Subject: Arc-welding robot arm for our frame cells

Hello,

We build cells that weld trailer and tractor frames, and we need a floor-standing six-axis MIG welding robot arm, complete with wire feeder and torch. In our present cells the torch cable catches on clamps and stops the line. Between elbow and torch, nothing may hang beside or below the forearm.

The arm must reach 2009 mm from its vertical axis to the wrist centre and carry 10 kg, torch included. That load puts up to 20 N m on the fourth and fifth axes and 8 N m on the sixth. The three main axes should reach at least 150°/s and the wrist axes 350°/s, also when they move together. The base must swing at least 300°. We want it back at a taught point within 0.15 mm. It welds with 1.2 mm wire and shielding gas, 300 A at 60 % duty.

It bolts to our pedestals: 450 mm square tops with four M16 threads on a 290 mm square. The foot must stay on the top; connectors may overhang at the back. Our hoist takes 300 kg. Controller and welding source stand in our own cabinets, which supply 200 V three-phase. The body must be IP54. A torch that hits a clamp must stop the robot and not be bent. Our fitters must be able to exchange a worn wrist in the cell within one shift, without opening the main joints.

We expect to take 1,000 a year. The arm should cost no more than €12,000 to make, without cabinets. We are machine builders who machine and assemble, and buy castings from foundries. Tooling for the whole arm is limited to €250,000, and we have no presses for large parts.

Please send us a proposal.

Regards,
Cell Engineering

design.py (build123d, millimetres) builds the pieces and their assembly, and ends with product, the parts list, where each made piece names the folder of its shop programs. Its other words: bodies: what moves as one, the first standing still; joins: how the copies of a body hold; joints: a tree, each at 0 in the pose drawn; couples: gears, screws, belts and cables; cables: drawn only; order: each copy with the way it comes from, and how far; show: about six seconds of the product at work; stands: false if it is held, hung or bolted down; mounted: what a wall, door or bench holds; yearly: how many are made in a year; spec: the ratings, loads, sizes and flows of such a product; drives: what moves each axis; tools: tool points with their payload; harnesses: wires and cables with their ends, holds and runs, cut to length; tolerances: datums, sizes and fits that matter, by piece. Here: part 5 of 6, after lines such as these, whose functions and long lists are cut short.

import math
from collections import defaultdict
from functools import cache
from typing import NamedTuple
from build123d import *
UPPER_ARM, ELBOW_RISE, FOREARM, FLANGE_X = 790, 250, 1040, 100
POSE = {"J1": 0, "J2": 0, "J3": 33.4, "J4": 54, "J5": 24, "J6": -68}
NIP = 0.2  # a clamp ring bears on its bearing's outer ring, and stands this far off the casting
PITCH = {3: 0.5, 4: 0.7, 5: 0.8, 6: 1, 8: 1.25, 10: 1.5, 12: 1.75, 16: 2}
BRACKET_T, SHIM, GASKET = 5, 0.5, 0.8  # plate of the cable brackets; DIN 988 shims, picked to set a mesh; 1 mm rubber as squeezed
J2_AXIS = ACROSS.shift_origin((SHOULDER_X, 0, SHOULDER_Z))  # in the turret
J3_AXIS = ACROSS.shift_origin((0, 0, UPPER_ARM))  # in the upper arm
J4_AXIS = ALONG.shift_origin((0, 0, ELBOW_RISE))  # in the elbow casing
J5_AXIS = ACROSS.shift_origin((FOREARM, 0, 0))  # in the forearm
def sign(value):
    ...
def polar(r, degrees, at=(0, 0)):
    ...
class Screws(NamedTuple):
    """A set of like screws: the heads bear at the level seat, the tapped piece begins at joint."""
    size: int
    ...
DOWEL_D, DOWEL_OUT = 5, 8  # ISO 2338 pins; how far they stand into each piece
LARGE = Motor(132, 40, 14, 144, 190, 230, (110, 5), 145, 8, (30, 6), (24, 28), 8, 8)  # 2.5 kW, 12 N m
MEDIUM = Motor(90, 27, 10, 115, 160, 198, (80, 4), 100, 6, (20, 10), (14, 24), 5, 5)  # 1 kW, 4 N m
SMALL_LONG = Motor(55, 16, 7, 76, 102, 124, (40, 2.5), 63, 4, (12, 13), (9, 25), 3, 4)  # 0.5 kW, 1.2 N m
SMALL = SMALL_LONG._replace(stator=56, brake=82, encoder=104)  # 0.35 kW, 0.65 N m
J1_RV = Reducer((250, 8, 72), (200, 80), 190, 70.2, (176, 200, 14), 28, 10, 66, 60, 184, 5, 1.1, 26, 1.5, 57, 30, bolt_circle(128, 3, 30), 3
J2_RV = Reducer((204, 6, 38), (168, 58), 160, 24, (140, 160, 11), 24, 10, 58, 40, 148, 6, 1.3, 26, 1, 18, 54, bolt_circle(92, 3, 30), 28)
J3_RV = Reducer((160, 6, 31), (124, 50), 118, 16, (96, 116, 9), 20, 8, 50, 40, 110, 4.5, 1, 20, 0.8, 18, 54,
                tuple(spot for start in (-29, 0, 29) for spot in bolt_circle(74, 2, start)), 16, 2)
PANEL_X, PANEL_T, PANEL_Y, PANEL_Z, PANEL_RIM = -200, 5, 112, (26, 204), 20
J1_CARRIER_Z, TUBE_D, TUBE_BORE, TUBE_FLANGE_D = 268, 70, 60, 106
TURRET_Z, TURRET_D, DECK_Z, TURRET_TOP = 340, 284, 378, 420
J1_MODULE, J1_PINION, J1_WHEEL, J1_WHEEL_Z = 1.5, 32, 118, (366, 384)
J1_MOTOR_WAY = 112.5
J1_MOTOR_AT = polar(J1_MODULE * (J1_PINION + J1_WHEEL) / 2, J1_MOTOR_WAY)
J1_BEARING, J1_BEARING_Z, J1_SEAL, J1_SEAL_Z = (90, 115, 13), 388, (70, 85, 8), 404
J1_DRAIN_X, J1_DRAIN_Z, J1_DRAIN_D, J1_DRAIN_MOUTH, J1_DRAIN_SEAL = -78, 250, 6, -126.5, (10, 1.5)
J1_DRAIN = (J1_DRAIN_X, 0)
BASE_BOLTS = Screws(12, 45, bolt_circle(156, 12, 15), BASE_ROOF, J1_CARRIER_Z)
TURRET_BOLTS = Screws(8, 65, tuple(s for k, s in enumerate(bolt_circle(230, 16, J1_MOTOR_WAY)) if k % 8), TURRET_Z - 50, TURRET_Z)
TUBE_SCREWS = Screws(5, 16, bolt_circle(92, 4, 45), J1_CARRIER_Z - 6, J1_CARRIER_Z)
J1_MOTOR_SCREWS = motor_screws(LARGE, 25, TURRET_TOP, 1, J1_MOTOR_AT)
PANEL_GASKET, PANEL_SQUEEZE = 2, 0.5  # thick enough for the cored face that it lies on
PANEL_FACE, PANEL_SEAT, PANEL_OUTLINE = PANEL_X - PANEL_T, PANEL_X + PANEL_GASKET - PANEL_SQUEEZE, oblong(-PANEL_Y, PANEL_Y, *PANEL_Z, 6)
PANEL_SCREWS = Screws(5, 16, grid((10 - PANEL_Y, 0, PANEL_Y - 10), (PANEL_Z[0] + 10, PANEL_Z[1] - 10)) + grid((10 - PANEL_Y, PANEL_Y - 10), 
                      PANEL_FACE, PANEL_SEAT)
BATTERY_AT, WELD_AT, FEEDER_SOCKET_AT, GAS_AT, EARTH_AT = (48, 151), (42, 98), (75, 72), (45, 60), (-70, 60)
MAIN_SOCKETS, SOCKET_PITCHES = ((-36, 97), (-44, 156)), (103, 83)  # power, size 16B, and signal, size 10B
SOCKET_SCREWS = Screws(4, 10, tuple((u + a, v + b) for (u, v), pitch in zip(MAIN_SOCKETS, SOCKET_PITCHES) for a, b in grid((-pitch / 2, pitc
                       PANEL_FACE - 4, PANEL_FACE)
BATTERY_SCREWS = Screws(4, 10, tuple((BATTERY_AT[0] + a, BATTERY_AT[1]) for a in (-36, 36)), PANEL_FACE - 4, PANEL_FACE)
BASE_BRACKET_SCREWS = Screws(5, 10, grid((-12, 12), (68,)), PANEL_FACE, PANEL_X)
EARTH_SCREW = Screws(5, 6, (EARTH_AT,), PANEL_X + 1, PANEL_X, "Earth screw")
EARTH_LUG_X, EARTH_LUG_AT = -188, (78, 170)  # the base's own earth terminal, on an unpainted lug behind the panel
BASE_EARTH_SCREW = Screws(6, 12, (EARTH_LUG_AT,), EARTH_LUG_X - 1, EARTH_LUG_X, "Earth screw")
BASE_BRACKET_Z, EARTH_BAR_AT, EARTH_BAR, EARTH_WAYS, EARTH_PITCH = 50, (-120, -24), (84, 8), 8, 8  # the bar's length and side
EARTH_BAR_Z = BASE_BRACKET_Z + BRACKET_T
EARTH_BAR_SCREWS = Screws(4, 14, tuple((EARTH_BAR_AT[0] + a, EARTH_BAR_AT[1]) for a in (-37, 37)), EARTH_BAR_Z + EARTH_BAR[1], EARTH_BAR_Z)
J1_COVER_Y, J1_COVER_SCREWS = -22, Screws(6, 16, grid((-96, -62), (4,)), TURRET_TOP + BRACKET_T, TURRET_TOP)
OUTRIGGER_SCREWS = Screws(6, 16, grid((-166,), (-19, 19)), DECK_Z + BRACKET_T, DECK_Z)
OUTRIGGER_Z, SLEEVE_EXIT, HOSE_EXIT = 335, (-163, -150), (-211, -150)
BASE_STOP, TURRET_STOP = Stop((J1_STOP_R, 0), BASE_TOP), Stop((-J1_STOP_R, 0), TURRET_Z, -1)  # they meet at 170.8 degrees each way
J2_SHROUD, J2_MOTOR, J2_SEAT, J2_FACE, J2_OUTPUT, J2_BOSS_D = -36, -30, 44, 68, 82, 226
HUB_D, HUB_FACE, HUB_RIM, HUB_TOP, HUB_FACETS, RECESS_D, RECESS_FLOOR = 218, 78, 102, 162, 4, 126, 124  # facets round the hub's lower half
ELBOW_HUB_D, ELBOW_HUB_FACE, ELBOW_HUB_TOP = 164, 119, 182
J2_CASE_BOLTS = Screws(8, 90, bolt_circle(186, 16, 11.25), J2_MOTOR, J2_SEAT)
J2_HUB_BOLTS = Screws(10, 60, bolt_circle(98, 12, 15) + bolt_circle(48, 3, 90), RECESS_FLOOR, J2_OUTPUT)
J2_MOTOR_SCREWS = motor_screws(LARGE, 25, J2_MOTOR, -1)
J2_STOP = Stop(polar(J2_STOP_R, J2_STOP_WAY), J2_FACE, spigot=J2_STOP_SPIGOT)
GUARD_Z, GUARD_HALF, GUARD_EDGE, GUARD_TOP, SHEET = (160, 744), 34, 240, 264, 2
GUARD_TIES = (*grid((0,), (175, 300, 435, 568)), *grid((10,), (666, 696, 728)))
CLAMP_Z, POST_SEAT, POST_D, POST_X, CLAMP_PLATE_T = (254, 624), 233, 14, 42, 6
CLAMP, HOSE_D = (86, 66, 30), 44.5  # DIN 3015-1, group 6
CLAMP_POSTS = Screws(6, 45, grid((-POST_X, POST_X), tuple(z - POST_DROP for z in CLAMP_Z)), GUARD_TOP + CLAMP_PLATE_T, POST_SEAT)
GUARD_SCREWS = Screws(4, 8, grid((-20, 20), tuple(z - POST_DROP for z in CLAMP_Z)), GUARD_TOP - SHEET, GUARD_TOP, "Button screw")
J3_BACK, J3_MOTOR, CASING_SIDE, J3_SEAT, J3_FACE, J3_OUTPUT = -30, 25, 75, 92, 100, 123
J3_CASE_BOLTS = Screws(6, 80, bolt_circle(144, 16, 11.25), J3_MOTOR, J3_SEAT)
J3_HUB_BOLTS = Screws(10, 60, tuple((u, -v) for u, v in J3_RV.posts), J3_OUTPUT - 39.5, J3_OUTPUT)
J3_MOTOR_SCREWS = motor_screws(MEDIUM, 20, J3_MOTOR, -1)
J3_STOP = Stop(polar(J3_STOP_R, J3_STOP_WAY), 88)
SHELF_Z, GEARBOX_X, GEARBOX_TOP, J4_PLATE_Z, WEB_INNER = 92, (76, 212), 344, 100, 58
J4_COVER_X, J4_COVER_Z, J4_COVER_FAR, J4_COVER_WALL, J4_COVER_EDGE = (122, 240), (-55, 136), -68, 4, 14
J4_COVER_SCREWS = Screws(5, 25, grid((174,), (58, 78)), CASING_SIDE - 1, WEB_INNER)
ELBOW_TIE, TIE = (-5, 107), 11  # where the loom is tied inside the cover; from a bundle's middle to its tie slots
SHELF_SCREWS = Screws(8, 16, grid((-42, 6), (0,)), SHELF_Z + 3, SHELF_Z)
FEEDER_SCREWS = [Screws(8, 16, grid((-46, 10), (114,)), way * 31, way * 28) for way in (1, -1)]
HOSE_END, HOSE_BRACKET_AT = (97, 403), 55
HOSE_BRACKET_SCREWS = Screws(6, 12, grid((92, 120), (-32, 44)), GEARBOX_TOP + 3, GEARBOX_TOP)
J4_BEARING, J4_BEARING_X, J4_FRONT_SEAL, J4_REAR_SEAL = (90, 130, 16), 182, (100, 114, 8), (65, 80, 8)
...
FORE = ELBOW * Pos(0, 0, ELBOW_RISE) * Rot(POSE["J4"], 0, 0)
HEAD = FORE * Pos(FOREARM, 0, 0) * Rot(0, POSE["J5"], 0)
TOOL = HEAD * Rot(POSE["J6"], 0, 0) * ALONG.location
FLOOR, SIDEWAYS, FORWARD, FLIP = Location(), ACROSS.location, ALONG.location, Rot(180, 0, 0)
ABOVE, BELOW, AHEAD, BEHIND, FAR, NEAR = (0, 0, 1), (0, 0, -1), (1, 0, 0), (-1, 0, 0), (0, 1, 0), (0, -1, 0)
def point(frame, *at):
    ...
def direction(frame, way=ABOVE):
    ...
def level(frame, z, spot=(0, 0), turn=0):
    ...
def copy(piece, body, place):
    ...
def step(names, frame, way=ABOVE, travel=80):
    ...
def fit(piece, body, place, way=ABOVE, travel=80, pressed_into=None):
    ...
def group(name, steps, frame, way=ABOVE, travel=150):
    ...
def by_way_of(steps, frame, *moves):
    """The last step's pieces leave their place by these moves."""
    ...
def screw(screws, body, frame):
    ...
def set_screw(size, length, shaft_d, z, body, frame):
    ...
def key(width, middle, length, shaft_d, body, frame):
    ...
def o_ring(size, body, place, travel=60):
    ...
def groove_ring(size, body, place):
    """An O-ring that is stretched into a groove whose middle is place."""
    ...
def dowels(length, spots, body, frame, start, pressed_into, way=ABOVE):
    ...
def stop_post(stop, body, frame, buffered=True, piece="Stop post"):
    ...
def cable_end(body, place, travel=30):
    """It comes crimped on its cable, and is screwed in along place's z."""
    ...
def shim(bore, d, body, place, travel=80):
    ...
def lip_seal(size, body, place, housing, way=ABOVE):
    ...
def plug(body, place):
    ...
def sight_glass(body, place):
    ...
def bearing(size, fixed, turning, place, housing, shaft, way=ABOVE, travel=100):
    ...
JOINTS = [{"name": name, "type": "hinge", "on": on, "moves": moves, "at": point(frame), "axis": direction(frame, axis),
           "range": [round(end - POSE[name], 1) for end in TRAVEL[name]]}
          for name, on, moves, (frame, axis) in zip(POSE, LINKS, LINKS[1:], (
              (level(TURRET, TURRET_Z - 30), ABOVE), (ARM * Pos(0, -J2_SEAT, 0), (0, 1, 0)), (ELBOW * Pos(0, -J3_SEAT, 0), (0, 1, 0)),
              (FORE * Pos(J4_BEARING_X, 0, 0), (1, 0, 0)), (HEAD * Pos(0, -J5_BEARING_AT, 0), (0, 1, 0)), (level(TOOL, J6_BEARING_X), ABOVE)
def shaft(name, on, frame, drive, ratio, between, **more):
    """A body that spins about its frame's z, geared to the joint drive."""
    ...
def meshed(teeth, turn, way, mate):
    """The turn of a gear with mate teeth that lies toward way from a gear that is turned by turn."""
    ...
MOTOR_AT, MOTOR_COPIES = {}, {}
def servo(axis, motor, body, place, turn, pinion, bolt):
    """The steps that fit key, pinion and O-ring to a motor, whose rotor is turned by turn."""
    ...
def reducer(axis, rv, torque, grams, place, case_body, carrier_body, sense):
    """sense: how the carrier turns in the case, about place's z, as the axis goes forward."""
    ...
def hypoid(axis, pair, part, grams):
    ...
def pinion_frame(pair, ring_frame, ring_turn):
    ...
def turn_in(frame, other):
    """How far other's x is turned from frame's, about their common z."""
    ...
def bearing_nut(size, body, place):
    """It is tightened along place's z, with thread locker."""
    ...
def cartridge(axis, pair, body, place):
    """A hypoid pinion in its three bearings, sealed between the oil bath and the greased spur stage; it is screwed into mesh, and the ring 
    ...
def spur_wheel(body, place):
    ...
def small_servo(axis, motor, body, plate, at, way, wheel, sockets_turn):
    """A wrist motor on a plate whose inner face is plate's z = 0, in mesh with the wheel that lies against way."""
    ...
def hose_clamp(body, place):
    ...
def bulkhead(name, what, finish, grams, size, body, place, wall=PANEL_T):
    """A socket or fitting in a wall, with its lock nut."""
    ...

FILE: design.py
# J1: the reducer's carrier stands on the base; its case turns with the turret and the motor
J1_AT = level(FLOOR, J1_CARRIER_Z)
J1_CENTRE_TURN = meshed(J1_RV.planet, 0, 270, J1_RV.sun)
J1_CENTRE, J1_MOTOR = level(TURRET, 0, turn=J1_CENTRE_TURN), level(TURRET, TURRET_TOP, J1_MOTOR_AT, 180) * FLIP
J1_ROTOR_TURN = 180 - meshed(J1_WHEEL, J1_CENTRE_TURN, J1_MOTOR_WAY, J1_PINION)
# J2 and J3: case and motor on one link, the carrier on the upper arm
SHOULDER_AT, ELBOW_AT = TURRET * J2_AXIS.location, ELBOW * SIDEWAYS
J2_AT, J3_AT = level(SHOULDER_AT, J2_OUTPUT) * FLIP, level(ARM * J3_AXIS.location, J3_OUTPUT) * FLIP
J2_MOTOR_PLACE, J3_MOTOR_PLACE = level(SHOULDER_AT, J2_MOTOR, turn=180), level(ELBOW_AT, J3_MOTOR)
J2_ROTOR_TURN, J3_ROTOR_TURN = (meshed(rv.planet, rv.pins * turn, 90, rv.sun) - turn_in(at * FLIP, place)
                                for rv, turn, at, place in ((J2_RV, POSE["J2"], J2_AT, J2_MOTOR_PLACE), (J3_RV, -POSE["J3"], J3_AT, J3_MOTOR_PLACE)))
# J4, J5 and J6: spur pair, then a hypoid set; J6 goes on through the J5 hub to a bevel pair
GEARBOX, SPINDLE = ELBOW * J4_AXIS.location, FORE * FORWARD
WRIST, HUB, NOSE = FORE * J5_AXIS.location, HEAD * SIDEWAYS, HEAD * FORWARD
J4_RING_AT = ELBOW * Pos(J4_PITCH_PLANE, 0, ELBOW_RISE) * Rot(0, -90, 0)
J5_RING_AT, J6_RING_AT = level(WRIST, J5_PITCH_PLANE), level(WRIST, J6_PITCH_PLANE) * FLIP
CROSS = level(HUB, 0, turn=(180 + FLANGE_BEVEL * (180 - POSE["J6"])) / CROSS_BEVEL)
J6_RING_TURN = -turn_in(WRIST, CROSS)
J4_SHAFT, J5_SHAFT_AT, J6_SHAFT = pinion_frame(J4_SET, J4_RING_AT, -POSE["J4"]), pinion_frame(J5_SET, J5_RING_AT, -POSE["J5"]), pinion_frame(J6_SET, J6_RING_AT, J6_RING_TURN)
J5_WHEEL_AT = level(J5_SHAFT_AT, -SHAFT_SPAN)
PANEL, TIP = FLOOR * FORWARD, TOOL * NECK_TIP
FEED_MOTOR = ("wire feed gear motor 42 V 65 W, 320 rpm; with a gas valve between its two hose nipples, an M5 socket wired to pins 5 and 6 of its M17 socket, "
              "and a 400 A bar from its stud to the feed plate")
FEED_UNIT = f"wire feed plate with four geared {ROLL_D} mm rolls for {WIRE_D} wire, rocker, pressure lever and spring {SPRING_FREE} long when free"
# The spring, of 25 N/mm, presses the lever with 150 N and the rolls with 255 N
FEED_WAYS = [math.degrees(math.atan2(z - FEED_PINION[1], x - FEED_PINION[0])) for x, z in FEED_ROLLS[::2]]
ROLL_TURNS = [turn for way in FEED_WAYS for lower in [meshed(FEED_TEETH, 0, way, ROLL_TEETH)] for turn in (lower, meshed(ROLL_TEETH, lower, 90, ROLL_TEETH))]

# ================================================================ order of assembly, which also places every copy
ORDER = [
    *fit("Base", "base", FLOOR), *stop_post(BASE_STOP, "base", FLOOR), *o_ring(J1_DRAIN_SEAL, "base", level(FLOOR, J1_CARRIER_Z, J1_DRAIN)),
    *group("turret", [
        *fit("Turret", "turret", TURRET), *fit("Cable tower", "turret", TURRET, BELOW, 230, "Turret-1"),
        *lip_seal(J1_SEAL, "turret", level(TURRET, J1_SEAL_Z + J1_SEAL[2]) * FLIP, "Turret-1"),
        *group("J1 reducer", [
            *reducer("J1", J1_RV, 980, 19000, J1_AT, "turret", "base", -1),
            *fit("Guard tube", "base", FLOOR, BELOW, 180), *screw(TUBE_SCREWS, "base", FLOOR),
            *group("centre gear", [*fit("J1 centre gear", "J1 centre", J1_CENTRE),
                                   *bearing(J1_BEARING, "turret", "J1 centre", level(TURRET, J1_BEARING_Z), None, "J1 centre gear-1")], FLOOR, travel=120)],
               FLOOR, BELOW),
        *screw(TURRET_BOLTS, "turret", TURRET),
        *stop_post(TURRET_STOP, "turret", TURRET, False)], FLOOR),
    *screw(BASE_BOLTS, "base", FLOOR),
    *group("J1 motor", servo("J1", LARGE, "turret", J1_MOTOR, J1_ROTOR_TURN, "J1 pinion", J1_INPUT.bolt), FLOOR, travel=300),
    *screw(J1_MOTOR_SCREWS, "turret", TURRET),
    *(s for spot in J1_GREASE for s in plug("turret", level(TURRET, 400, spot))), *plug("turret", level(TURRET, J2_PLUG_Z - 2, J2_GREASE)),
    *stop_post(J2_STOP, "turret", SHOULDER_AT, piece="J2 stop post"),

    *group("J2 reducer", reducer("J2", J2_RV, 1200, 11500, J2_AT, "turret", "upper arm", 1), SHOULDER_AT), *screw(J2_CASE_BOLTS, "turret", SHOULDER_AT),
    *group("J2 motor", servo("J2", LARGE, "turret", J2_MOTOR_PLACE, J2_ROTOR_TURN, "J2 input gear", J2_INPUT.bolt), SHOULDER_AT, BELOW, 240),
    *screw(J2_MOTOR_SCREWS, "turret", SHOULDER_AT),
    *fit("Upper arm", "upper arm", ARM, (0, -1, 0), 150), *screw(J2_HUB_BOLTS, "upper arm", ARM * SIDEWAYS),
    *plug("upper arm", level(ARM * SIDEWAYS, RECESS_FLOOR + 2)), *plug("upper arm", level(ARM * J3_AXIS.location, ELBOW_HUB_TOP - 4)),

    *group("J3 reducer", reducer("J3", J3_RV, 412, 6000, J3_AT, "elbow", "upper arm", -1), ELBOW_AT, BELOW),
    *screw(J3_HUB_BOLTS, "upper arm", ARM * J3_AXIS.location),
    *group("elbow", [
        *fit("Elbow casing", "elbow", ELBOW),
        *bearing(J4_BEARING, "elbow", "forearm", level(GEARBOX, J4_BEARING_X), "Elbow casing-1", "J4 spindle-1"),
        *fit("J4 spindle", "forearm", SPINDLE, travel=120),
        *o_ring((J4_BEARING[1], 1.5), "elbow", level(GEARBOX, J4_CLAMP_X)),
        *group("J4 retainer", [*fit("J4 retainer", "elbow", GEARBOX),
                               *lip_seal(J4_FRONT_SEAL, "elbow", level(GEARBOX, GEARBOX_X[1] - 3) * FLIP, "J4 retainer-1")], GEARBOX, travel=50),
        *screw(J4_RETAINER_SCREWS, "elbow", GEARBOX),
        *shim(90, 110, "forearm", level(SPINDLE, J4_BEARING_X) * FLIP, 130),
        *fit(hypoid("J4", J4_SET, "ring", 780), "forearm", level(J4_RING_AT, 0, turn=-POSE["J4"]), travel=130), *screw(J4_RING_SCREWS, "forearm", SPINDLE),
        *cartridge("J4", J4_SET, "elbow", J4_SHAFT), *spur_wheel("J4 pinion", J4_SHAFT),
        *dowels(16, J4_DOWELS, "elbow", ELBOW, J4_PLATE_Z - DOWEL_OUT, "Elbow casing-1", BELOW),
        *fit("J4 motor plate", "elbow", ELBOW, BELOW, 200), *screw(J4_PLATE_SCREWS, "elbow", ELBOW),
        *plug("elbow", level(ELBOW, J4_PLATE_Z - PLATE_T, (158, 50)) * FLIP),
        *small_servo("J4", SMALL_LONG, "elbow", level(ELBOW, J4_PLATE_Z), J4_MOTOR_AT, J4_MOTOR_WAY, J4_SHAFT, 90), *screw(J4_MOTOR_SCREWS, "elbow", ELBOW),
        *plug("elbow", level(ELBOW, GEARBOX_TOP - 5, J4_FILLER)), *sight_glass("elbow", level(ELBOW_AT, FAR_PAD, J4_GLASS) * FLIP),
        *plug("elbow", level(ELBOW_AT, -67, J4_DRAIN) * FLIP), *plug("elbow", level(ELBOW, -88, J3_GREASE) * FLIP),
        *stop_post(J3_STOP, "elbow", ELBOW_AT)], ELBOW_AT, BELOW),
    *screw(J3_CASE_BOLTS, "elbow", ELBOW_AT),
    *group("J3 motor", servo("J3", MEDIUM, "elbow", J3_MOTOR_PLACE, J3_ROTOR_TURN, "J3 input gear", J3_INPUT.bolt), ELBOW_AT, BELOW),
    *screw(J3_MOTOR_SCREWS, "elbow", ELBOW_AT),

    *group("forearm", [*fit("Forearm", "forearm", FORE), *fit("Forearm root", "forearm", FORE, (-1, 0, 0)), *screw(FOREARM_BOLTS, "forearm", SPINDLE),
                       *group("cuff", [*fit("Conduit cuff", "forearm", SPINDLE), *groove_ring((42, 2.5), "forearm", level(SPINDLE, CUFF_GROOVE + 1.5))], SPINDLE,
                              travel=60),
                       *fit("J4 pipe", "forearm", SPINDLE, BELOW, 530),
                       *(s for spot in ROOT_BOLTS.spots for s in o_ring((7, 1.5), "forearm", level(SPINDLE, ROOT_X[0], spot) * FLIP, 160))], SPINDLE,
           travel=200),
    *screw(ROOT_BOLTS, "forearm", SPINDLE),
    *o_ring((J4_GEAR_ROOM, 1.5), "elbow", level(GEARBOX, J4_OIL_COVER_X[1]) * FLIP, 90),
    *group("J4 oil cover", [*fit("J4 oil cover", "elbow", GEARBOX), *lip_seal(J4_REAR_SEAL, "elbow", level(GEARBOX, J4_OIL_COVER_X[0] + 4), "J4 oil cover-1")],
           GEARBOX, BELOW, 90),
    *screw(J4_OIL_SCREWS, "elbow", GEARBOX),
    *fit(bought("Wrist socket", "heavy-duty socket IP65, size 6B, 24 poles 10 A 250 V, and earth", "#8c9094 paint", 150, "zinc"), "elbow",
         level(ELBOW_AT, FAR_PAD, WRIST_SOCKET_AT, 90), BELOW), *screw(WRIST_SOCKET_SCREWS, "elbow", ELBOW_AT),
    *fit(bought("Cable clip", "rubber-lined P-clip DIN 3016, 8 mm", "black rubber", 4), "elbow",
         level(GEARBOX, CLIP_SCREW.joint, *CLIP_SCREW.spots, CLIP_WAY + 180) * FLIP), *screw(CLIP_SCREW, "elbow", GEARBOX),
    *group("motor box", [
        *fit("Motor box", "forearm", FORE), *by_way_of(fit("Spur wheel", "J5 pinion", J5_WHEEL_AT), FORE, (0, -60, 0)),
        *group("J5 shaft", [*fit("J5 drive shaft", "J5 pinion", J5_WHEEL_AT),
                            *bearing(SHAFT_BEARING, "forearm", "J5 pinion", level(J5_WHEEL_AT, CARTRIDGE[0]), "Motor box-1", "J5 drive shaft-1", BELOW),
                            *key(3, 10.5, 12, 10, "J5 pinion", J5_WHEEL_AT), *key(*SHAFT_KEY, TAIL_D, "J5 pinion", J5_WHEEL_AT)], SPINDLE),
        *set_screw(4, 4, 10, 15, "J5 pinion", J5_WHEEL_AT),
        *small_servo("J5", SMALL_LONG, "forearm", level(SPINDLE, BOX_X[0] + PLATE_T), J5_MOTOR_AT, J5_MOTOR_WAY, J5_WHEEL_AT, 90),
        *screw(J5_MOTOR_SCREWS, "forearm", SPINDLE), *dowels(16, BOX_DOWELS, "forearm", SPINDLE, BOX_X[0] - DOWEL_OUT, "Motor box-1", BELOW)], SPINDLE),
    *screw(BOX_BOLTS, "forearm", SPINDLE),
    *group("wrist", [
        *fit("Side arm", "forearm", FORE), *lip_seal(J5_SEAL, "forearm", level(WRIST, SIDE_INNER), "Side arm-1", BELOW),
        *bearing(J5_BEARING, "forearm", "head", level(WRIST, J5_BEARING_AT), "Side arm-1", "J5 hub-1"), *fit("J5 retainer", "forearm", WRIST),
        *screw(J5_RETAINER_SCREWS, "forearm", WRIST),
        *group("head", [
            *fit("Wrist head", "head", HEAD), *lip_seal(J6_REAR_SEAL, "head", level(NOSE, HEAD_BACK - 1), "Wrist head-1"),
            *group("flange", [*fit("Flange", "flange", TOOL),
                              *bearing(J6_BEARING, "head", "flange", level(NOSE, J6_BEARING_X), "Wrist head-1", "Flange-1", BELOW),
                              *fit("Flange nut", "flange", TOOL, BELOW),
                              *fit(bought("Flange bevel", f"hardened bevel gear, module {BEVEL_MODULE}, {FLANGE_BEVEL} teeth", "steel", 80), "flange", TOOL, BELOW,
                                   pressed_into="Flange-1")], NOSE, travel=60),
            *o_ring((J6_BEARING[1], 1.5), "head", level(NOSE, HEAD_FRONT + NIP)), *o_ring((HEAD_ROOM, 1.5), "head", level(HUB, J5_HUB_AT)),
            *group("J6 housing", [*fit("J6 housing", "head", NOSE), *lip_seal(J6_SEAL, "head", level(NOSE, J6_HOUSING_X) * FLIP, "J6 housing-1", BELOW)], NOSE,
                   travel=60),
            *screw(J6_HOUSING_SCREWS, "head", NOSE),
            *group("J5 hub", [
                *fit("J5 hub", "head", HUB), *dowels(J5_DOWEL_L, J5_DOWELS, "head", HUB, J5_RING_SCREWS.joint - J5_DOWEL_L / 2, "J5 hub-1"),
                *bearing(CROSS_BEARING, "head", "cross shaft", level(HUB, CROSS_BEARINGS_AT[0]), "J5 hub-1", "Cross shaft-1", BELOW),
                *group("cross shaft", [
                    *fit("Cross shaft", "cross shaft", CROSS),
                    *fit(bought("Cross bevel", f"hardened bevel gear, module {BEVEL_MODULE}, {CROSS_BEVEL} teeth", "steel", 210), "cross shaft", CROSS,
                         pressed_into="Cross shaft-1"),
                    *shim(15, 21, "cross shaft", level(CROSS, CROSS_BEARINGS_AT[0] - SHIM))], HUB, BELOW),
                *fit("Cross spacer", "cross shaft", CROSS)], HUB, travel=40),
            *screw(HEAD_SCREWS, "head", HUB)], WRIST, BELOW, 90),
        *shim(45, 55, "head", level(HUB, J5_CLAMP_AT)),
        # The needle bearing is pressed into the ring on the bench; its inner ring slides on, and the cross shaft's nut clamps it
        *group("J5 ring", [*fit(hypoid("J5", J5_SET, "ring", 190), "head", level(J5_RING_AT, 0, turn=-POSE["J5"])),
                           *bearing(CROSS_NEEDLES, "head", "cross shaft", level(HUB, CROSS_BEARINGS_AT[1]), "J5 hypoid ring-1", None)], HUB),
        *screw(J5_RING_SCREWS, "head", HUB),
        *cartridge("J5", J5_SET, "forearm", J5_SHAFT_AT), *cartridge("J6", J6_SET, "forearm", J6_SHAFT), *spur_wheel("J6 pinion", J6_SHAFT),
        *shim(15, 21, "cross shaft", level(CROSS, J6_RING_HUB[0] - SHIM)),
        *fit(hypoid("J6", J6_SET, "ring", 230), "cross shaft", level(J6_RING_AT, 0, turn=J6_RING_TURN), BELOW, pressed_into="Cross shaft-1"),
        *bearing_nut(CROSS_NUT, "cross shaft", level(CROSS, J6_RING_HUB[1]) * FLIP),
        *fit("Wrist gasket", "forearm", level(WRIST, BOX_OUTER - 0.1)), *fit("Wrist cover", "forearm", FORE * Pos(FOREARM, 0, 0), (0, -1, 0)),
        *screw(WRIST_COVER_SCREWS, "forearm", WRIST),
        *sight_glass("forearm", level(WRIST, COVER_TOP, WRIST_GLASS)), *(s for spot in WRIST_PLUGS for s in plug("forearm", level(WRIST, COVER_TOP, spot))),
        *plug("forearm", level(FORE * NOSE_BEVEL.location, NOSE_PLUG_AT, NOSE_PLUG)),
        *group("wrist plate", [*fit("Wrist plate", "forearm", FORE),
                               *dowels(PLATE_T + 2 * DOWEL_OUT, BOX_DOWELS, "forearm", SPINDLE, BOX_X[1] - DOWEL_OUT, "Wrist plate-1", BELOW)], SPINDLE, BELOW, 40),
        *screw(WRIST_PLATE_SCREWS, "forearm", SPINDLE),
        *small_servo("J6", SMALL, "forearm", level(SPINDLE, WRIST_X), J6_MOTOR_AT, J6_MOTOR_WAY, J6_SHAFT, -90), *screw(J6_MOTOR_SCREWS, "forearm", SPINDLE)],
           SPINDLE, travel=170),
    *screw(WRIST_INNER_BOLTS, "forearm", SPINDLE), *screw(WRIST_OUTER_BOLTS, "forearm", SPINDLE),

    *fit(bought("Cable seal", "split two-hole ribbed sealing plug for a 62 bore, silicone", "black rubber", 60, "silicone"), "turret", TURRET, pressed_into="Cable tower-1"),
    *fit("J1 cable cover", "turret", TURRET, travel=300), *screw(J1_COVER_SCREWS, "turret", TURRET),
    *fit("Outrigger", "turret", TURRET, (-1, 0, 0)), *screw(OUTRIGGER_SCREWS, "turret", TURRET),
    *step([copy("Clamp post", "upper arm", level(ARM * SIDEWAYS, POST_SEAT, spot)) for spot in CLAMP_POSTS.spots], ARM * SIDEWAYS),
    *fit("J4 motor cover", "elbow", ELBOW, AHEAD, 130),
    *screw(J4_COVER_SCREWS, "elbow", ELBOW_AT),
    *screw(BASE_EARTH_SCREW, "base", PANEL), *fit("Panel gasket", "base", level(PANEL, PANEL_X - PANEL_SQUEEZE / 2), BELOW),
    # The body's loom is finished and tested on its panel and bracket; its plugs go in through the window and up the guard tube, and the panel follows
    *group("connector panel", [
        *fit("Connector panel", "base", FLOOR),
        *fit(bought("Power socket", "heavy-duty modular socket IP65, size 16B, 9 poles 40 A 690 V, 24 poles 10 A 250 V, and earth", "#8c9094 paint", 290, "zinc"), "base",
             level(PANEL, PANEL_FACE, MAIN_SOCKETS[0]), BELOW),
        *fit(bought("Main socket", "heavy-duty socket IP65, size 10B, 42 poles, 10 A 250 V", "#8c9094 paint", 210, "zinc"), "base",
             level(PANEL, PANEL_FACE, MAIN_SOCKETS[1]), BELOW),
        *screw(SOCKET_SCREWS, "base", PANEL), *screw(EARTH_SCREW, "base", PANEL),
        *fit(bought("Battery box", "gasketed battery box with four 1.5 V C cells, 6 V, and a 0.5 A fuse", "black plastic", 340, "ABS"), "base",
             level(PANEL, PANEL_FACE, BATTERY_AT), BELOW), *screw(BATTERY_SCREWS, "base", PANEL),
        *bulkhead("Weld socket", "insulated panel plug for welding cable, 50-70, 400 A", "black plastic", 110, 24, "base",
                  level(PANEL, PANEL_FACE, WELD_AT) * FLIP),
        *bulkhead("Feeder socket", "M23 panel socket, 6 poles", "nickel", 60, 20, "base", level(PANEL, PANEL_FACE, FEEDER_SOCKET_AT) * FLIP),
        *bulkhead("Gas fitting", "bulkhead push-in fitting for 5 mm hose", "brass", 25, 14, "base", level(PANEL, PANEL_FACE, GAS_AT) * FLIP),
        *fit("Base bracket", "base", FLOOR, AHEAD), *screw(BASE_BRACKET_SCREWS, "base", PANEL),
        *fit(bought("Earth bar", f"brass earth bar, {EARTH_WAYS} screw terminals to 6 mm2", "brass", 45, "brass"), "base", FLOOR, travel=20),
        *screw(EARTH_BAR_SCREWS, "base", FLOOR)], PANEL, BELOW, 230),
    *screw(PANEL_SCREWS, "base", PANEL), *plug("base", level(PANEL, J1_DRAIN_MOUTH + 2, (0, J1_DRAIN_Z)) * FLIP),
    *fit(bought("V-ring", "V-ring seal V-35A, NBR", "black rubber", 3, "rubber NBR"), "forearm", level(SPINDLE, J4_REAR_X), BELOW, 20, "J4 pipe-1"),
    *fit("J4 rear gasket", "elbow", level(GEARBOX, J4_REAR_X - 0.1), BELOW, 60), *fit("J4 rear cover", "elbow", GEARBOX, BELOW, 60),
    *screw(J4_REAR_SCREWS, "elbow", GEARBOX),

    # The loom is tied into the guard before this closes on the arm
    *group("cable guard", [*fit("Cable guard", "upper arm", ARM),
                           *step([copy("Clamp plate", "upper arm", level(ARM * SIDEWAYS, CLAMP_POSTS.seat, (0, z))) for z in CLAMP_Z], ARM * SIDEWAYS),
                           *screw(GUARD_SCREWS, "upper arm", ARM * SIDEWAYS)], ARM * SIDEWAYS, travel=80),

    *screw(CLAMP_POSTS, "upper arm", ARM * SIDEWAYS),
    *(s for z in CLAMP_Z for s in hose_clamp("upper arm", level(ARM * SIDEWAYS, CLAMP_POSTS.seat, (0, z)))),
    *fit("Hose bracket", "elbow", ELBOW), *screw(HOSE_BRACKET_SCREWS, "elbow", ELBOW),
    *bulkhead("Hose fitting", "straight fitting M50 for corrugated conduit", "black plastic", 70, 50, "elbow", level(ELBOW_AT, HOSE_BRACKET_AT, HOSE_END), 3),
    *fit("Feeder bracket", "elbow", ELBOW), *screw(SHELF_SCREWS, "elbow", ELBOW),
    *group("feeder", [
        *step([copy(bought("Feeder drive", FEED_MOTOR, "black plastic", 4270, "PA6-GF30",
                           [*(thread(8, PITCH[8], (x, -28, z), (x, 28, z)) for x, z in FEEDER_SCREWS[0].spots),
                            *(thread(5, PITCH[5], (x, 12, z), (x, 25, z)) for x, z in FEEDER_PLATE_SCREWS.spots),
                            thread(10, PITCH[10], (FEEDER_STUD[0], -STUD_FACE, FEEDER_STUD[1]), (FEEDER_STUD[0], -14, FEEDER_STUD[1]))]), "elbow", ELBOW),
               copy(bought("Feeder pinion", FEED_MOTOR, "steel", 30), "feed", level(ELBOW_AT, 0, FEED_PINION))], ELBOW),
        *step([copy(bought("Feeder plate", FEED_UNIT, "aluminium", 860, "aluminium",
                           [thread(5, PITCH[5], (KNOB_X, -1, FEEDER_TOP), (KNOB_X, -1, FEEDER_TOP - 16)),
                            *(thread(12, 1, (x, 0, ELBOW_RISE), (x - 14 * sign(x), 0, ELBOW_RISE)) for x in FEEDER_ENDS)]), "elbow", ELBOW),
               copy(bought("Feeder lever", FEED_UNIT, "#c0202a paint", 65, "aluminium"), "elbow", ELBOW),
               copy(bought("Feeder rocker", FEED_UNIT, "steel", 110), "elbow", ELBOW),
               copy(bought("Feeder spring", FEED_UNIT, "steel", 6, "spring steel"), "elbow", level(ELBOW, LEVER_Z[1], (KNOB_X, -1))),
               copy(bought("Feeder knob", FEED_UNIT, "black plastic", 16, "PA6-GF30", [thread(5, PITCH[5], (0, 0, 0), (0, 0, -22), True)]), "elbow",
                    level(ELBOW, LEVER_Z[1], (KNOB_X, -1))),
               *(copy(bought("Feed roll" if k % 2 else "Pressure roll", FEED_UNIT, "blackened steel", 150), f"feed roll {k}", level(ELBOW_AT, 0, spot, turn))
                 for k, (spot, turn) in enumerate(zip(FEED_ROLLS, ROLL_TURNS), 1))], ELBOW_AT),
        *screw(FEEDER_PLATE_SCREWS, "elbow", ELBOW_AT),
        *(s for name, what, x in zip(("Wire inlet", "Wire outlet"), ("wire inlet coupling M12x1", "torch connection M12x1, 400 A, with gas nipple and socket M14x1"),
                                     FEEDER_ENDS)
          for s in fit(bought(name, what, "brass", 85, "brass", [thread(12, 1, (0, 0, x), (0, 0, x - 10 * sign(x)), True)]), "elbow", GEARBOX, (0, 0, sign(x))))],
           ELBOW, (-1, 0, 0), 200),
    *(s for screws in FEEDER_SCREWS for s in screw(screws, "elbow", ELBOW_AT)), *screw(Screws(10, 20, (FEEDER_STUD,), STUD_FACE + 3, STUD_FACE), "elbow", ELBOW_AT),

    *fit(bought("Tool pin", "ISO2338 4x10"), "flange", level(TOOL, FLANGE_X - 5, TOOL_PIN), pressed_into="Flange-1"),
    *fit("Torch adapter", "flange", TOOL), *screw(TOOL_SCREWS, "flange", TOOL), *fit("Insulating disc", "flange", TOOL),
    # The torch's cable is pushed in through flange and pipe, boot first; the mount goes over its front end, and the rear union is tightened last
    *cable_end("elbow", level(GEARBOX, FEEDER_OUTLET) * FLIP, 800),
    *fit(bought("Union boot", "insulating boot of a coaxial torch cable, silicone", "black rubber", 22, "silicone"), "elbow", GEARBOX, travel=800,
         pressed_into="Torch cable end-1"),
    *fit(bought("Torch mount", "hollow torch mount that gives way at 15 N m, with collision switch, 24 V, on an M5 socket", "black plastic", 620, "aluminium",
                threads_for([COLLAR_SCREWS])), "flange", TOOL),
    *step([copy("Insulating bush", "flange", level(TOOL, 0, spot)) for spot in MOUNT_SCREWS.spots], TOOL), *screw(MOUNT_SCREWS, "flange", TOOL),
    *fit("Insulating washer", "flange", TOOL),
    *group("power block", [*fit("Power block", "flange", TOOL), *cable_end("flange", level(TOOL, BLOCK_X[0]))], TOOL),
    *fit("Torch collar", "flange", TOOL, travel=120), *screw(COLLAR_SCREWS, "flange", TOOL),
    *fit("Torch sleeve", "flange", TOOL, travel=100), *set_screw(5, 6, BLOCK_D - 0.1, SLEEVE_X + 14, "flange", TOOL),
    *o_ring((10, 1.5), "flange", level(TOOL, PLUG_X[0])),
    # The neck's three layers are pushed together straight, and bent as one
    *group("torch neck", [
        *fit("Torch neck", "flange", TOOL),
        {"put": [copy(bought("Neck insulation", "braided glass sleeving 12 x 1, for 450 C", "white plastic", 14, "glass fabric"), "flange", TOOL)], "along": "Torch neck-1"},
        {"put": [copy("Neck jacket", "flange", TOOL)], "along": "Torch neck-1"},
        *fit("Neck ferrule", "flange", TOOL, BELOW), *fit("Neck plug", "flange", TOOL, BELOW), *key(*PLUG_KEY, PLUG_D, "flange", TOOL),
        {"put": [copy(bought("Neck liner", "spiral neck liner for 1.2 wire, with nipple", "brass", 24, "brass"), "flange", TOOL)], "in_place": "threaded"}],
           TOOL, travel=120),
    *screw(NECK_SCREWS, "flange", TOOL * SIDEWAYS),
    *fit(bought("Nozzle bush", "ceramic nozzle insulator M20x1.5 for a 12 mm neck", "white plastic", 9, "ceramic",
                [thread(NOZZLE_BORE, 1.5, (0, 0, NOZZLE_SEAT + 2), (0, 0, BUSH_L), True)]), "flange", TIP),
    *fit("Gas diffuser", "flange", TIP),
    *fit(bought("Contact tip", "MIG contact tip M6 x 28 for 1.2 wire", "copper", 8, "copper", [thread(6, 1, (0, 0, 0), (0, 0, -7), True)]), "flange",
         level(TIP, DIFFUSER_L)),
    *fit("Gas nozzle", "flange", TIP),

    *fit("Bulge gasket", "forearm", level(FORE * SIDEWAYS, BOX_OUTER - 0.1)), *fit("Bulge cover", "forearm", FORE, (0, -1, 0)),
    *screw(BULGE_SCREWS, "forearm", FORE * SIDEWAYS),
    *fit("Motor box gasket", "forearm", level(FORE * SIDEWAYS, BOX_OUTER - 0.1)), *fit("Motor box cover", "forearm", FORE, (0, -1, 0)),
    *screw(BOX_COVER_SCREWS, "forearm", FORE * SIDEWAYS),
    *fit("Conduit hood", "forearm", FORE, (0, 1, 0)), *(s for screws in HOOD_SCREWS for s in screw(screws, "forearm", FORE)),
    *screw(RAMP_SCREWS, "forearm", FORE * RAMP.location)]

JOINS.extend(["J4 pipe-1", other, "glue"] for other in ("Forearm root-1", "Conduit cuff-1"))  # retaining compound
JOINS.extend([["Neck plug-1", "Torch neck-1", "solder"], ["Key 3x6-1", "Neck plug-1", "solder"], ["Neck ferrule-1", "Neck jacket-1", "solder"],  # Sn96Ag4
              ["Neck plug-1", "Power block-1", "clamp"]])
PIECES["Wire outlet"]["threads"].append(thread(*CABLE_THREAD[:2], (0, 0, FEEDER_OUTLET), (0, 0, FEEDER_OUTLET - CABLE_THREAD[2] - 2)))

SPUR_RATIO = -SPUR_WHEEL / SPUR_PINION
shaft("J1 centre", "turret", level(J1_CENTRE, J1_BEARING_Z), "J1 crank 1", -J1_RV.ratio / J1_RV.pins, ["J1 centre gear-1", "J1 crankshaft-1"])
shaft("J1 rotor", "turret", J1_MOTOR, "J1 centre", J1_WHEEL / J1_PINION, ["J1 pinion-1", "J1 centre gear-1"])
shaft("J2 rotor", "turret", J2_MOTOR_PLACE, "J2 crank 1", J2_RV.ratio / J2_RV.pins, ["J2 input gear-1", "J2 crankshaft-1"])
shaft("J3 rotor", "elbow", J3_MOTOR_PLACE, "J3 crank 1", J3_RV.ratio / J3_RV.pins, ["J3 input gear-1", "J3 crankshaft-1"])
shaft("J4 pinion", "elbow", level(J4_SHAFT, CARTRIDGE[0]), "J4", J4_SET.teeth, ["J4 hypoid pinion-1", "J4 hypoid ring-1"], unit=True)
shaft("J5 pinion", "forearm", level(J5_SHAFT_AT, CARTRIDGE[0]), "J5", J5_SET.teeth, ["J5 hypoid pinion-1", "J5 hypoid ring-1"], unit=True)
shaft("cross shaft", "head", level(CROSS, CROSS_BEARINGS_AT[0]), "J6", -FLANGE_BEVEL / CROSS_BEVEL, ["Cross bevel-1", "Flange bevel-1"])
shaft("J6 pinion", "forearm", level(J6_SHAFT, CARTRIDGE[0]), "cross shaft", J6_SET.teeth, ["J6 hypoid pinion-1", "J6 hypoid ring-1"], unit=True)
for k, axis in enumerate(("J4", "J5", "J6"), 1):
    shaft(axis + " rotor", "elbow" if axis == "J4" else "forearm", MOTOR_AT[axis][1], axis + " pinion", SPUR_RATIO, [f"Motor pinion-{k}", f"Spur wheel-{k}"])
# The wire feed: the gear motor's pinion turns the two lower rolls, and each of these the roll above it
JOINTS.append({"name": "feed", "type": "hinge", "on": "elbow", "moves": "feed", "at": point(ELBOW_AT, *FEED_PINION, -20), "axis": direction(ELBOW_AT)})
for k, spot in enumerate(FEED_ROLLS, 1):
    drive, ratio = ("feed", -FEED_TEETH / ROLL_TEETH) if k % 2 else (f"feed roll {k - 1}", -1)
    shaft(f"feed roll {k}", "elbow", level(ELBOW_AT, 0, spot), drive, ratio, [*BODIES[f"feed roll {k}"], *BODIES[drive]])


# ================================================================ wiring
def at(frame, spot, way, word="along", **more):
    return {"at": point(frame, *spot), word: direction(frame, way), **more}


def end(on, by, frame, spot, way, **more):
    return at(frame, spot, way, "out", on=on, by=by, **more)


def led(frame, *spots):
    return [point(frame, *spot) for spot in spots]


SLEEVE, SLEEVE_R, LOOM_R, HOSE = "grey sleeve 37", 19, 6.5, "conduit 34"  # across J2 and J3 the motors' loom lies loose in a wide cloth sleeve
HOSE_LEVEL = CLAMP_POSTS.seat + CLAMP[1] / 2
PHASES = {"J1": ("2.5 mm2 PTFE", 10), "J2": ("2.5 mm2 PTFE", 10), "J3": ("0.75 mm2 flex", 4.5), "J4": ("AWG22 PTFE", 2.6), "J5": ("AWG22 PTFE", 1.9),
          "J6": ("AWG22 PTFE", 1.8)}  # wire, rated amps
# The plugs of J5 and J6 lie in the sealed forearm; all others are IP65 or better, and their backs are potted round the wires
PLUGS = {LARGE: ("M23 6", "M17 8"), MEDIUM: ("M23 6", "M17 8"), SMALL_LONG: ("M12 power 6", "M12 8"), SMALL: ("Micro-Fit 2x3", "DF11 6")}
# The looms that a motor's lines pass in turn: they part at the wrist socket, and J6's two leads again under the bulge cover
LOOMS = {"J5": ("Motors", "Forearm"), "J6": ("Motors", "Forearm", "J6 {} lead")}
EARTH_WIRE = "4 mm2 flex green-yellow"
MOTOR_ENDS, MOTOR_WIRES, DATA_PAIRS = defaultdict(dict), defaultdict(list), defaultdict(list)


def stages(axis, kind, source, wrist_pin, pin):
    """One line from the base to a pin of a motor's plug, as (loom, from, to)."""
    looms = [loom.format(kind) for loom in LOOMS.get(axis, ("Motors",))]
    stops = [*(source, f"wrist.{wrist_pin}", f"{kind}.{pin}")[:len(looms)], f"{axis}{kind}.{pin}"]
    return list(zip(looms, stops, stops[1:]))


for k, (axis, (size, amps)) in enumerate(PHASES.items()):
    motor, place = MOTOR_AT[axis]
    for kind, on, (mouth, _), by in zip(("power", "encoder"), MOTOR_COPIES[axis][2:], sockets(motor), PLUGS[SMALL if axis in LOOMS else motor]):
        MOTOR_ENDS[LOOMS.get(axis, ("Motors",))[-1].format(kind)][axis + kind] = end(on, by, place, mouth, AHEAD, row=direction(place, FAR), keyed=f"coding key {k + 1}")
    # The power socket's "heavy" pins 1 to 9 are its 40 A contacts, for the phases of J1, J2 and J3. Each encoder has its own wire to both poles of the battery
    lines = [*((f"{axis} {phase}", "power", f"{'heavy' if k < 3 else 'light'}.{3 * k + pin}", pin, f"{size} {colour}", amps)
               for pin, (phase, colour) in enumerate(zip("UVW", ("brown", "black", "grey")), 1)),
             (axis + " brake+", "power", f"light.{2 * k + 19}", 5, "AWG22 PTFE red", 0.4),
             (axis + " brake-", "power", f"light.{2 * k + 20}", 6, "AWG22 PTFE blue", 0.4),
             ("+5V", "encoder", f"signal.{4 * k + 1}", 1, "AWG24 PTFE orange", 0.15), ("0V", "encoder", f"signal.{4 * k + 2}", 2, "AWG24 PTFE white", 0.15),
             ("+6V", "encoder", f"battery.{2 * k + 1}", 3, "AWG26 PTFE violet", 0.001), ("0V", "encoder", f"battery.{2 * k + 2}", 6, "AWG26 PTFE white", 0.001)]
    first = 12 * (k % 2) + 1  # of this motor's twelve pins in the wrist socket
    for wrist_pin, (net, kind, source, pin, wire, load) in enumerate(lines, first):
        for loom, start, finish in stages(axis, kind, source, wrist_pin, pin):
            MOTOR_WIRES[loom].append([net, start, finish, wire, load])
    for loom, start, finish in stages(axis, "power", f"bar.{k + 1}", "PE", 4)[axis in LOOMS:]:
        MOTOR_WIRES[loom].append(["PE", start, finish, f"{size} green-yellow"])
    for loom, *stops in stages(axis, "encoder", f"signal.{4 * k + 3}", first + len(lines), 4):
        (start, a), (finish, b) = (stop.split(".") for stop in stops)
        DATA_PAIRS[loom].append({"kind": "2x0.14 screened twisted-pair robot cable", "d": 2.6, "from": start, "to": finish,
                                 "cores": [[axis + " data+", a, b, "green", 0.02], [axis + " data-", str(int(a) + 1), str(int(b) + 1), "yellow", 0.02]]})

SLEEVE_LEAN = (-0.37, 0.09, 0.92)  # it leaves its last tie leaning back, and swings free in the guard's mouth, which spreads the bend over J3's travel
(POWER_Y, POWER_Z), SOCKET_BACK, SOCKET_MOUTH = MAIN_SOCKETS[0], 10, 18
MOTOR_HARNESS = {
    "name": "Motors", "after": "@connector panel",
    "ends": {**{name: end("Connector panel-1", f"heavy-duty {poles}", PANEL, (*spot, PANEL_FACE + SOCKET_BACK), ABOVE, drawn=socket, amps=amps, keyed="size and insert")
                for name, spot, socket, poles, amps in (("heavy", (POWER_Y - 18, POWER_Z), "Power socket-1", 33, 40),
                                                        ("light", (POWER_Y + 16, POWER_Z), "Power socket-1", 33, 10),
                                                        ("signal", MAIN_SOCKETS[1], "Main socket-1", 42, 10))},
             "battery": end("Battery box-1", "JST PHD 12", PANEL, (*BATTERY_AT, PANEL_FACE + 8), ABOVE, row=list(FAR)),
             "bar": end("Earth bar-1", "ferrule", FLOOR, (EARTH_BAR_AT[0], EARTH_BAR_AT[1] + EARTH_BAR[1] / 2, EARTH_BAR_Z + EARTH_BAR[1] / 2), FAR,
                        row=list(BEHIND), pitch=EARTH_PITCH),
             "earth": end("Earth screw M5x6-1", "ring M5", PANEL, (*EARTH_AT, PANEL_X), AHEAD, row=list(AHEAD)),
             "frame": end("Earth screw M6x12-1", "ring M6", PANEL, (*EARTH_LUG_AT, EARTH_LUG_X), BEHIND, row=list(BEHIND)),
             "wrist": end("Wrist socket-1", "heavy-duty 24", ELBOW_AT, (*WRIST_SOCKET_AT, FAR_PAD - SOCKET_MOUTH), BELOW, amps=10,
                          exit=direction(ELBOW, BELOW)), **MOTOR_ENDS["Motors"]},
    "holds": {"panel": at(FLOOR, (-110, -15, 105), AHEAD),
              "base": at(FLOOR, (1, TIE, BASE_TIE_Z), ABOVE, tie="Base bracket-1"),
              "top": at(TURRET, (J1_TIES[1][0], J1_COVER_Y + 10, J1_TIES[1][1]), ABOVE, tie="J1 cable cover-1"),
              "rear": at(TURRET, (J1_TIES[2][0], J1_COVER_Y + 10, J1_TIES[2][1]), BELOW, tie="J1 cable cover-1"),
              "outrigger": at(TURRET, (*SLEEVE_EXIT, OUTRIGGER_Z + BRACKET_T + SLEEVE_R), NEAR, tie="Outrigger-1"),
              **{f"guard{k}": at(ARM, (GUARD_TIES[k][0], SHEET - GUARD_TOP + r, GUARD_TIES[k][1]), way, tie="Cable guard-1")
                 for k, r, way in ((0, SLEEVE_R, ABOVE), (1, LOOM_R, ABOVE), (2, LOOM_R, ABOVE), (3, LOOM_R, ABOVE), (5, SLEEVE_R, SLEEVE_LEAN))},
              "elbow": at(ELBOW, (J4_COVER_X[1] - 26, *ELBOW_TIE), (0, 0.96, 0.29), tie="J4 motor cover-1")},
    "runs": [["heavy", 100, "panel"], ["light", 88, "panel"], ["signal", 110, "panel"], ["battery", 120, "panel"], ["earth", 120, [-185, -45, 66], "panel"],
             ["bar", 64, "panel"], ["frame", 220, [-150, 70, 165], [-110, 40, 150], "panel"],
             {"via": ["panel", 142, [-30, TIE, 98], "base", 440, "top", 285, *led(TURRET, (-75, -10, J1_ROOF - 28)), "rear"], "cover": "braid"},
             *({"via": ["rear", length, *led(TURRET, *spots), name], "cover": "sleeve"} for name, length, *spots in (
                 ("J1power", 240, (-185, 30, 525), (-235, 90, 560)), ("J1encoder", 290, (-195, 25, 520), (-245, 85, 595)),
                 ("J2power", 390, (-160, 60, 505), (-135, 175, 515)), ("J2encoder", 460, (-170, 60, 495), (-145, 210, 510)))),
             {"via": ["rear", 292, "outrigger"], "cover": "grey sleeve"},
             {"via": ["outrigger", 675, *led(TURRET, (-110, -260, 340), (30, -270, 400), (135, -250, 540)), "guard0"], "cover": SLEEVE},
             {"via": ["guard0", 127, "guard1", 136, "guard2", 134, "guard3", 134, "guard5"], "cover": "grey sleeve"},
             {"via": ["guard5", 605, *led(ARM, (-5, -255, 780), (50, -295, 810), (140, -305, 780), (210, -245, 740), (235, -110, 745)), "elbow"], "cover": SLEEVE},
             *({"via": ["elbow", length, *led(ELBOW, *spots), name], "cover": "sleeve"} for name, length, *spots in (
                 ("J4power", 225, (214, 70, 85), (170, 105, 48)), ("J4encoder", 265, (220, 70, 75), (200, 100, -25)),
                 ("J3power", 265, (222, 75, 85), (212, 92, 18)), ("J3encoder", 310, (226, 80, 85), (214, 105, 18)),
                 ("wrist", 315, (206, 80, 116), (150, 130, 125))))],
    # The socket's earth contact feeds the bar, and the bar the base, the panel and every motor
    "wires": [*MOTOR_WIRES["Motors"], ["PE", "bar.5", "wrist.PE", "0.75 mm2 flex green-yellow"], ["PE", "heavy.PE", "bar.6", EARTH_WIRE],
              ["PE", "bar.7", "frame.1", EARTH_WIRE], ["PE", "bar.8", "earth.1", EARTH_WIRE]],
    "cables": DATA_PAIRS["Motors"]}

J6_PAIRS = {"power": (700, -56, 32), "encoder": (700, -42, 30)}  # inline plug pairs, beside the J5 motor
# The forearm's loom is finished on the wrist socket, whose earth terminal takes a twin ferrule, and drawn in beside the pipe, plugs first.
# A loop that rolls between the pipe and the casing's wall takes J4's travel
FOREARM_HARNESS = {
    "name": "Forearm", "after": "Wrist socket-1",
    "ends": {"wrist": end("Elbow casing-1", "heavy-duty 24", ELBOW_AT, (*WRIST_SOCKET_AT, FAR_PAD + SOCKET_BACK), ABOVE, drawn="Wrist socket-1", amps=10),
             **{name: {**plugged, "after": "@wrist"} for name, plugged in MOTOR_ENDS["Forearm"].items()},
             **{kind: at(FORE, spot, BEHIND, "out", by=by, mates=f"J6 {kind} lead.{kind}", body="forearm", keyed="coding key 6", after="@wrist")
                for (kind, spot), by in zip(J6_PAIRS.items(), PLUGS[SMALL])}},
    "holds": {"clip": at(GEARBOX, (*polar(CLIP_R, CLIP_WAY), CLIP_SCREW.joint - CLIP_RISE), (*polar(1, CLIP_WAY + 90), 0), by="Cable clip-1", after="Cable clip-1"),
              "pipe1": at(SPINDLE, (*polar(21.5, 205), 118), (*polar(0.7, 115), 0.7), tie="J4 pipe-1"), "pipe2": at(FORE, (605, -21.5, 0), AHEAD, tie="J4 pipe-1")},
    "runs": [["wrist", 72, "clip"],
             {"via": ["clip", 275, *led(GEARBOX, *((*polar(r, way), x) for r, way, x in ((70, 85, 114), (68, 122, 105), (47, 150, 98), (23, 122, 93), (22, 60, 93),
                                                                                         (22, 0, 96), (22, -55, 103)))),
                      "pipe1", 491, *led(FORE, (160, -22, 0), (230, -23, 0), (365, -23, 0)), "pipe2"], "cover": "ties"},
             *({"via": ["pipe2", length, *led(FORE, *spots), name], "cover": "ties"} for name, length, *spots in (
                 ("J5power", 100, (640, -29, 18), (651, -45, 38)), ("J5encoder", 92, (625, -28, 15), (629, -45, 38)),
                 ("power", 119, (660, -28, 14)), ("encoder", 109, (660, -24, 16))))],
    "wires": MOTOR_WIRES["Forearm"], "cables": DATA_PAIRS["Forearm"]}

# They are plugged into the J6 motor on the bench, and led back through the motor box as the wrist goes on
J6_LEADS = [{
    "name": f"J6 {kind} lead", "after": "@wrist",
    "ends": {"J6" + kind: {**MOTOR_ENDS[f"J6 {kind} lead"]["J6" + kind], "after": "@J6 motor"},
             kind: at(FORE, J6_PAIRS[kind], AHEAD, "out", by=by, mates=f"Forearm.{kind}", body="forearm", keyed="coding key 6")},
    "runs": [{"via": [kind, length, *led(FORE, (735, *BOX_WIRE_WAY), (779, *BOX_WIRE_WAY), *spots), "J6" + kind], "cover": "ties"}],
    "wires": MOTOR_WIRES[f"J6 {kind} lead"], "cables": DATA_PAIRS[f"J6 {kind} lead"]}
    for by, (kind, length, *spots) in zip(PLUGS[SMALL], (("power", 195, (798, -35, 5), (808, -36, -28), (820, -48, -40)),
                                                         ("encoder", 190, (794, -35, 5), (797, -36, -26), (800, -50, -41))))]

PORTS = -DRIVE_BACK - PORT_H
CONTROL_PAIRS = ((("FEED+", "brown"), ("FEED-", "blue"), 3), (("GAS+", "red"), ("GAS-", "black"), 0.3), (("CRASH 1", "white"), ("CRASH 2", "grey"), 0.02))
# Thin members that lie loose in their cover take J1's twist: the welding lead is four strands, the control lead three pairs
WELD_HARNESS = {
    "name": "Welding supply",
    "ends": {"weld": end("Weld socket-1", "screw", PANEL, (*WELD_AT, PANEL_FACE + 12), ABOVE, amps=400, mm2=70),
             "control": end("Feeder socket-1", "solder", PANEL, (*FEEDER_SOCKET_AT, PANEL_FACE + 12), ABOVE, pitch=2.5, row=list(FAR)),
             "gas": end("Gas fitting-1", "fitting", PANEL, (*GAS_AT, PANEL_FACE + 12), ABOVE),
             "stud": end("Screw M10x20-1", "ring M10", ELBOW_AT, (*FEEDER_STUD, STUD_FACE), (-0.94, -0.34, 0), row=direction(ELBOW_AT), amps=400, mm2=70),
             "feeder": end("Feeder drive-1", "M17 6", ELBOW_AT, (*CONTROL_SOCKET, PORTS), BELOW),
             "valve": end("Feeder drive-1", "fitting", ELBOW_AT, (*VALVE_IN, PORTS), BELOW)},
    "holds": {"panel": at(FLOOR, (-90, 25, 80), AHEAD), "base": at(FLOOR, (0, -TIE, BASE_TIE_Z), ABOVE, tie="Base bracket-1"),
              "top": at(TURRET, (J1_TIES[0][0], J1_COVER_Y + 11, J1_TIES[0][1]), ABOVE, tie="J1 cable cover-1"),
              "outrigger": at(TURRET, (*HOSE_EXIT, OUTRIGGER_Z + BRACKET_T + 1 + HOSE_D / 2), NEAR, tie="Outrigger-1"),
              **{f"arm{k}": at(ARM, (0, -HOSE_LEVEL, z), ABOVE, by=f"Hose clamp half-{2 * k}") for k, z in enumerate(CLAMP_Z, 1)},
              "fitting": at(ELBOW_AT, (*HOSE_END, HOSE_BRACKET_AT + 22), BELOW, by="Hose fitting-1"),
              "boot": at(ELBOW, (-58, -44, 163), (0.94, 0, 0.34))},
    "runs": [["weld", 104, "panel"], ["control", 120, "panel"], ["gas", 115, "panel"],
             {"via": ["panel", 133, "base", 440, "top", 588, *led(TURRET, (-90, 14, J1_ROOF - 45), (-195, 10, J1_TIE_Z + 20), (-206, -30, 420)), "outrigger"], "cover": "braid"},
             {"via": ["outrigger", 860, *led(TURRET, (-160, -300, 330), (0, -340, 380), (135, -305, 560)), "arm1"], "cover": HOSE},
             {"via": ["arm1", 371, "arm2", 800, [160, -320, 1312], [208, -342, 1403], [284, -350, 1480], [362, -315, 1540], [421, -228, 1588], "fitting"],
              "cover": HOSE},
             {"via": ["fitting", 800, *led(ELBOW, (104, 60, 392), (112, 125, 320), (65, 150, 225), (-40, 120, 155), (-140, 55, 135), (-150, -20, 135)), "boot"],
              "cover": "sleeve"},
             {"via": ["boot", 88, "stud"], "cover": "red shrink"},
             ["fitting", 355, *led(ELBOW, (80, 90, 385), (35, 150, 325)), "feeder"], ["fitting", 350, *led(ELBOW, (60, 75, 395), (0, 108, 330)), "valve"]],
    "wires": [["WELD+", "weld.1", "stud.1", "16 mm2 silicone red", 58]] * 4,
    "cables": [*({"kind": "2x0.5 screened twisted-pair robot cable", "d": 4.2, "from": "control", "to": "feeder",
                  "cores": [[net, str(2 * k + pin), str(2 * k + pin), colour, amps] for pin, (net, colour) in enumerate(cores, 1)]}
                 for k, (*cores, amps) in enumerate(CONTROL_PAIRS)),
               {"kind": "PU hose 5x3", "d": 5, "from": "gas", "to": "valve"}]}

GAS_HARNESS = {
    "name": "Torch gas",
    "ends": {"valve": end("Feeder drive-1", "fitting", ELBOW_AT, (*VALVE_OUT, PORTS), BELOW),
             "nipple": end("Wire outlet-1", "fitting", ELBOW, (*GAS_NIPPLE, ELBOW_RISE), FAR)},
    "runs": [["valve", 140, *led(ELBOW, (18, 95, 259)), "nipple"]],
    "cables": [{"kind": "PU hose 5x3", "d": 5, "from": "valve", "to": "nipple"}]}

SENSOR = TOOL * Rot(0, 0, SENSOR_WAY)

# The torch's cable is one coaxial lead, whose two end fittings carry current, gas and wire; here its members lie side by side
# Nothing grips it between these ends: its whole length shares the twist of J4 and J6, and it slides in pipe, cuff and conduit as J5 bends
TORCH_HARNESS = {
    "name": "Torch", "after": "@power block",
    "ends": {"outlet": end("Wire outlet-1", "fitting", GEARBOX, (0, 0, FEEDER_OUTLET + CABLE_END_L), ABOVE, drawn="Torch cable end-1"),
             "torch": end("Power block-1", "fitting", TOOL, (0, 0, BLOCK_X[0] - CABLE_END_L), BELOW, drawn="Torch cable end-2"),
             "crash": end("Feeder drive-1", "M5 4", ELBOW, (*CRASH_SOCKET, DRIVE_TOP + PORT_H), ABOVE),
             "switch": end("Torch mount-1", "M5 4", SENSOR, (SENSOR_SOCKET[1], 0, SENSOR_SOCKET[0]), AHEAD)},
    "holds": {"boot": at(GEARBOX, (*BOOT_CHANNEL, sum(BOOT_X) / 2), ABOVE, by="Union boot-1"), "fork": at(GEARBOX, (0, 0, 150), ABOVE),
              "branch": at(TOOL, (0, 0, SENSOR_HOLE - 22), ABOVE)},
    "runs": [["outlet", 53, "fork"], ["crash", 186, *led(ELBOW, (34, 30, 365), (48, 18, 305), (45, 7, 278)), "boot", 70, "fork"],
             {"via": ["fork", 1003, *led(FORE, (400, 0, 0), (740, 0, 0), (860, -6, 3), (960, -8, 9), (1020, -6, 3)), *led(TOOL, (0, 0, 50)), "branch"], "cover": "spiral"},
             ["branch", 88, "torch"], ["branch", 150, *led(SENSOR, (22, 0, SENSOR_HOLE), (40, 0, SENSOR_HOLE), (80, 0, 165)), "switch"]],
    "cables": [*[{"kind": "rope-lay welding strand, 6 mm2 silicone, robot cable", "d": 4, "from": "outlet", "to": "torch", "amps": 23.2}] * 10,
               *[{"kind": "PU hose 4x2.5 black", "d": 4, "from": "outlet", "to": "torch"}] * 2, {"kind": "wire liner hose 4x2 black", "d": 4, "from": "outlet", "to": "torch"},
               {"kind": "2x0.14 robot cable", "d": 3, "from": "crash", "to": "switch",
                "cores": [[net, str(pin), str(pin), colour, CONTROL_PAIRS[2][2]] for pin, (net, colour) in enumerate(CONTROL_PAIRS[2][:2], 1)]}]}
HARNESSES = [MOTOR_HARNESS, FOREARM_HARNESS, *J6_LEADS, WELD_HARNESS, GAS_HARNESS, TORCH_HARNESS]

# Supply, all from the controller's cabinet, which has the breaker and each rail's fuse, through the two main sockets and harness Motors;
# J5 and J6 go on from the wrist socket by harness Forearm:
#   200 V three-phase PWM, one amplifier channel a motor, rated / peak: J1 and J2 10 / 40 A and J3 4.5 / 20 A on the 40 A pins 1 to 9;
#   J4 2.6 / 9 A, J5 1.9 / 5.4 A, as its drive is limited, and J6 1.8 / 6 A on the 10 A pins 10 to 18
#   90 V DC, 0.4 A a brake, from the brake outputs: pins 19 to 30. The stop buttons drop the servo contactor and this rail, and the brakes close
#   Protective earth: from the power socket's own earth contact, which makes first, to the earth bar, and from there to base, panel and motors
#   5 V, 0.15 A an encoder, and one serial pair each, from the servo board: signal pins 1 to 24; 6 V from the battery box keeps the counts, plugged or not
# From the welding source, harness Welding supply: welding current 300 A at 60 % duty (232 A without end), feeder motor 42 V 3 A, gas valve 24 V 0.3 A, shielding gas
# Gas goes on from the valve by harness Torch gas to the wire outlet, and with current and wire through the torch cable's two screwed ends to the power block
# The torch's collision switch, 24 V, goes by harness Torch to the feeder's M5 socket, and by pins 5 and 6 of harness Welding supply to the controller's stop input
CABLES = [{"d": 12, "finish": "#1c2f9c plastic",  # the welding wire's conduit; it goes on to the drum and is cut short here
           "through": [["elbow", point(ELBOW, FEEDER_INLET, 0, ELBOW_RISE), direction(ELBOW, BEHIND)],
                       ["elbow", point(ELBOW, -505, 0, 186), direction(ELBOW, (-0.94, 0, -0.34))]]},
          {"d": WIRE_D, "finish": "copper",  # the welding wire, where it runs between the rolls
           "through": [["elbow", point(ELBOW, x, 0, ELBOW_RISE), direction(ELBOW, AHEAD)] for x in FEEDER_ENDS]},
          # The wrist's guide conduit, a soft bellows of 30 bore: it is pushed into the cuff, and its front end turns and slides in the flange
          {"d": CONDUIT_D, "finish": "black rubber",
           "through": [[body, point(frame, x, -sag, 0), direction(frame, AHEAD)] for body, frame, x, sag in (
               ("forearm", FORE, PIPE_X[1] + 4, 0), ("forearm", FORE, HOOD_X[2], 5), ("head", HEAD, HEAD_BACK, 5), ("head", HEAD, FLANGE_X + 6, 3))]}]

if __name__ == "__main__":
    assembly = Compound(children=[
        PLACES["Base"][0] * make_base(),  # Base-1
        *[place * make_stop_post() for place in PLACES["Stop post"]],  # Stop post
        PLACES["J2 stop post"][0] * make_j2_stop_post(),  # J2 stop post-1
        PLACES["Turret"][0] * make_turret(),  # Turret-1
        PLACES["Guard tube"][0] * make_guard_tube(),  # Guard tube-1
        PLACES["Cable tower"][0] * make_cable_tower(),  # Cable tower-1
        PLACES["J1 centre gear"][0] * make_j1_centre_gear(),  # J1 centre gear-1
        PLACES["J1 pinion"][0] * make_j1_pinion(),  # J1 pinion-1
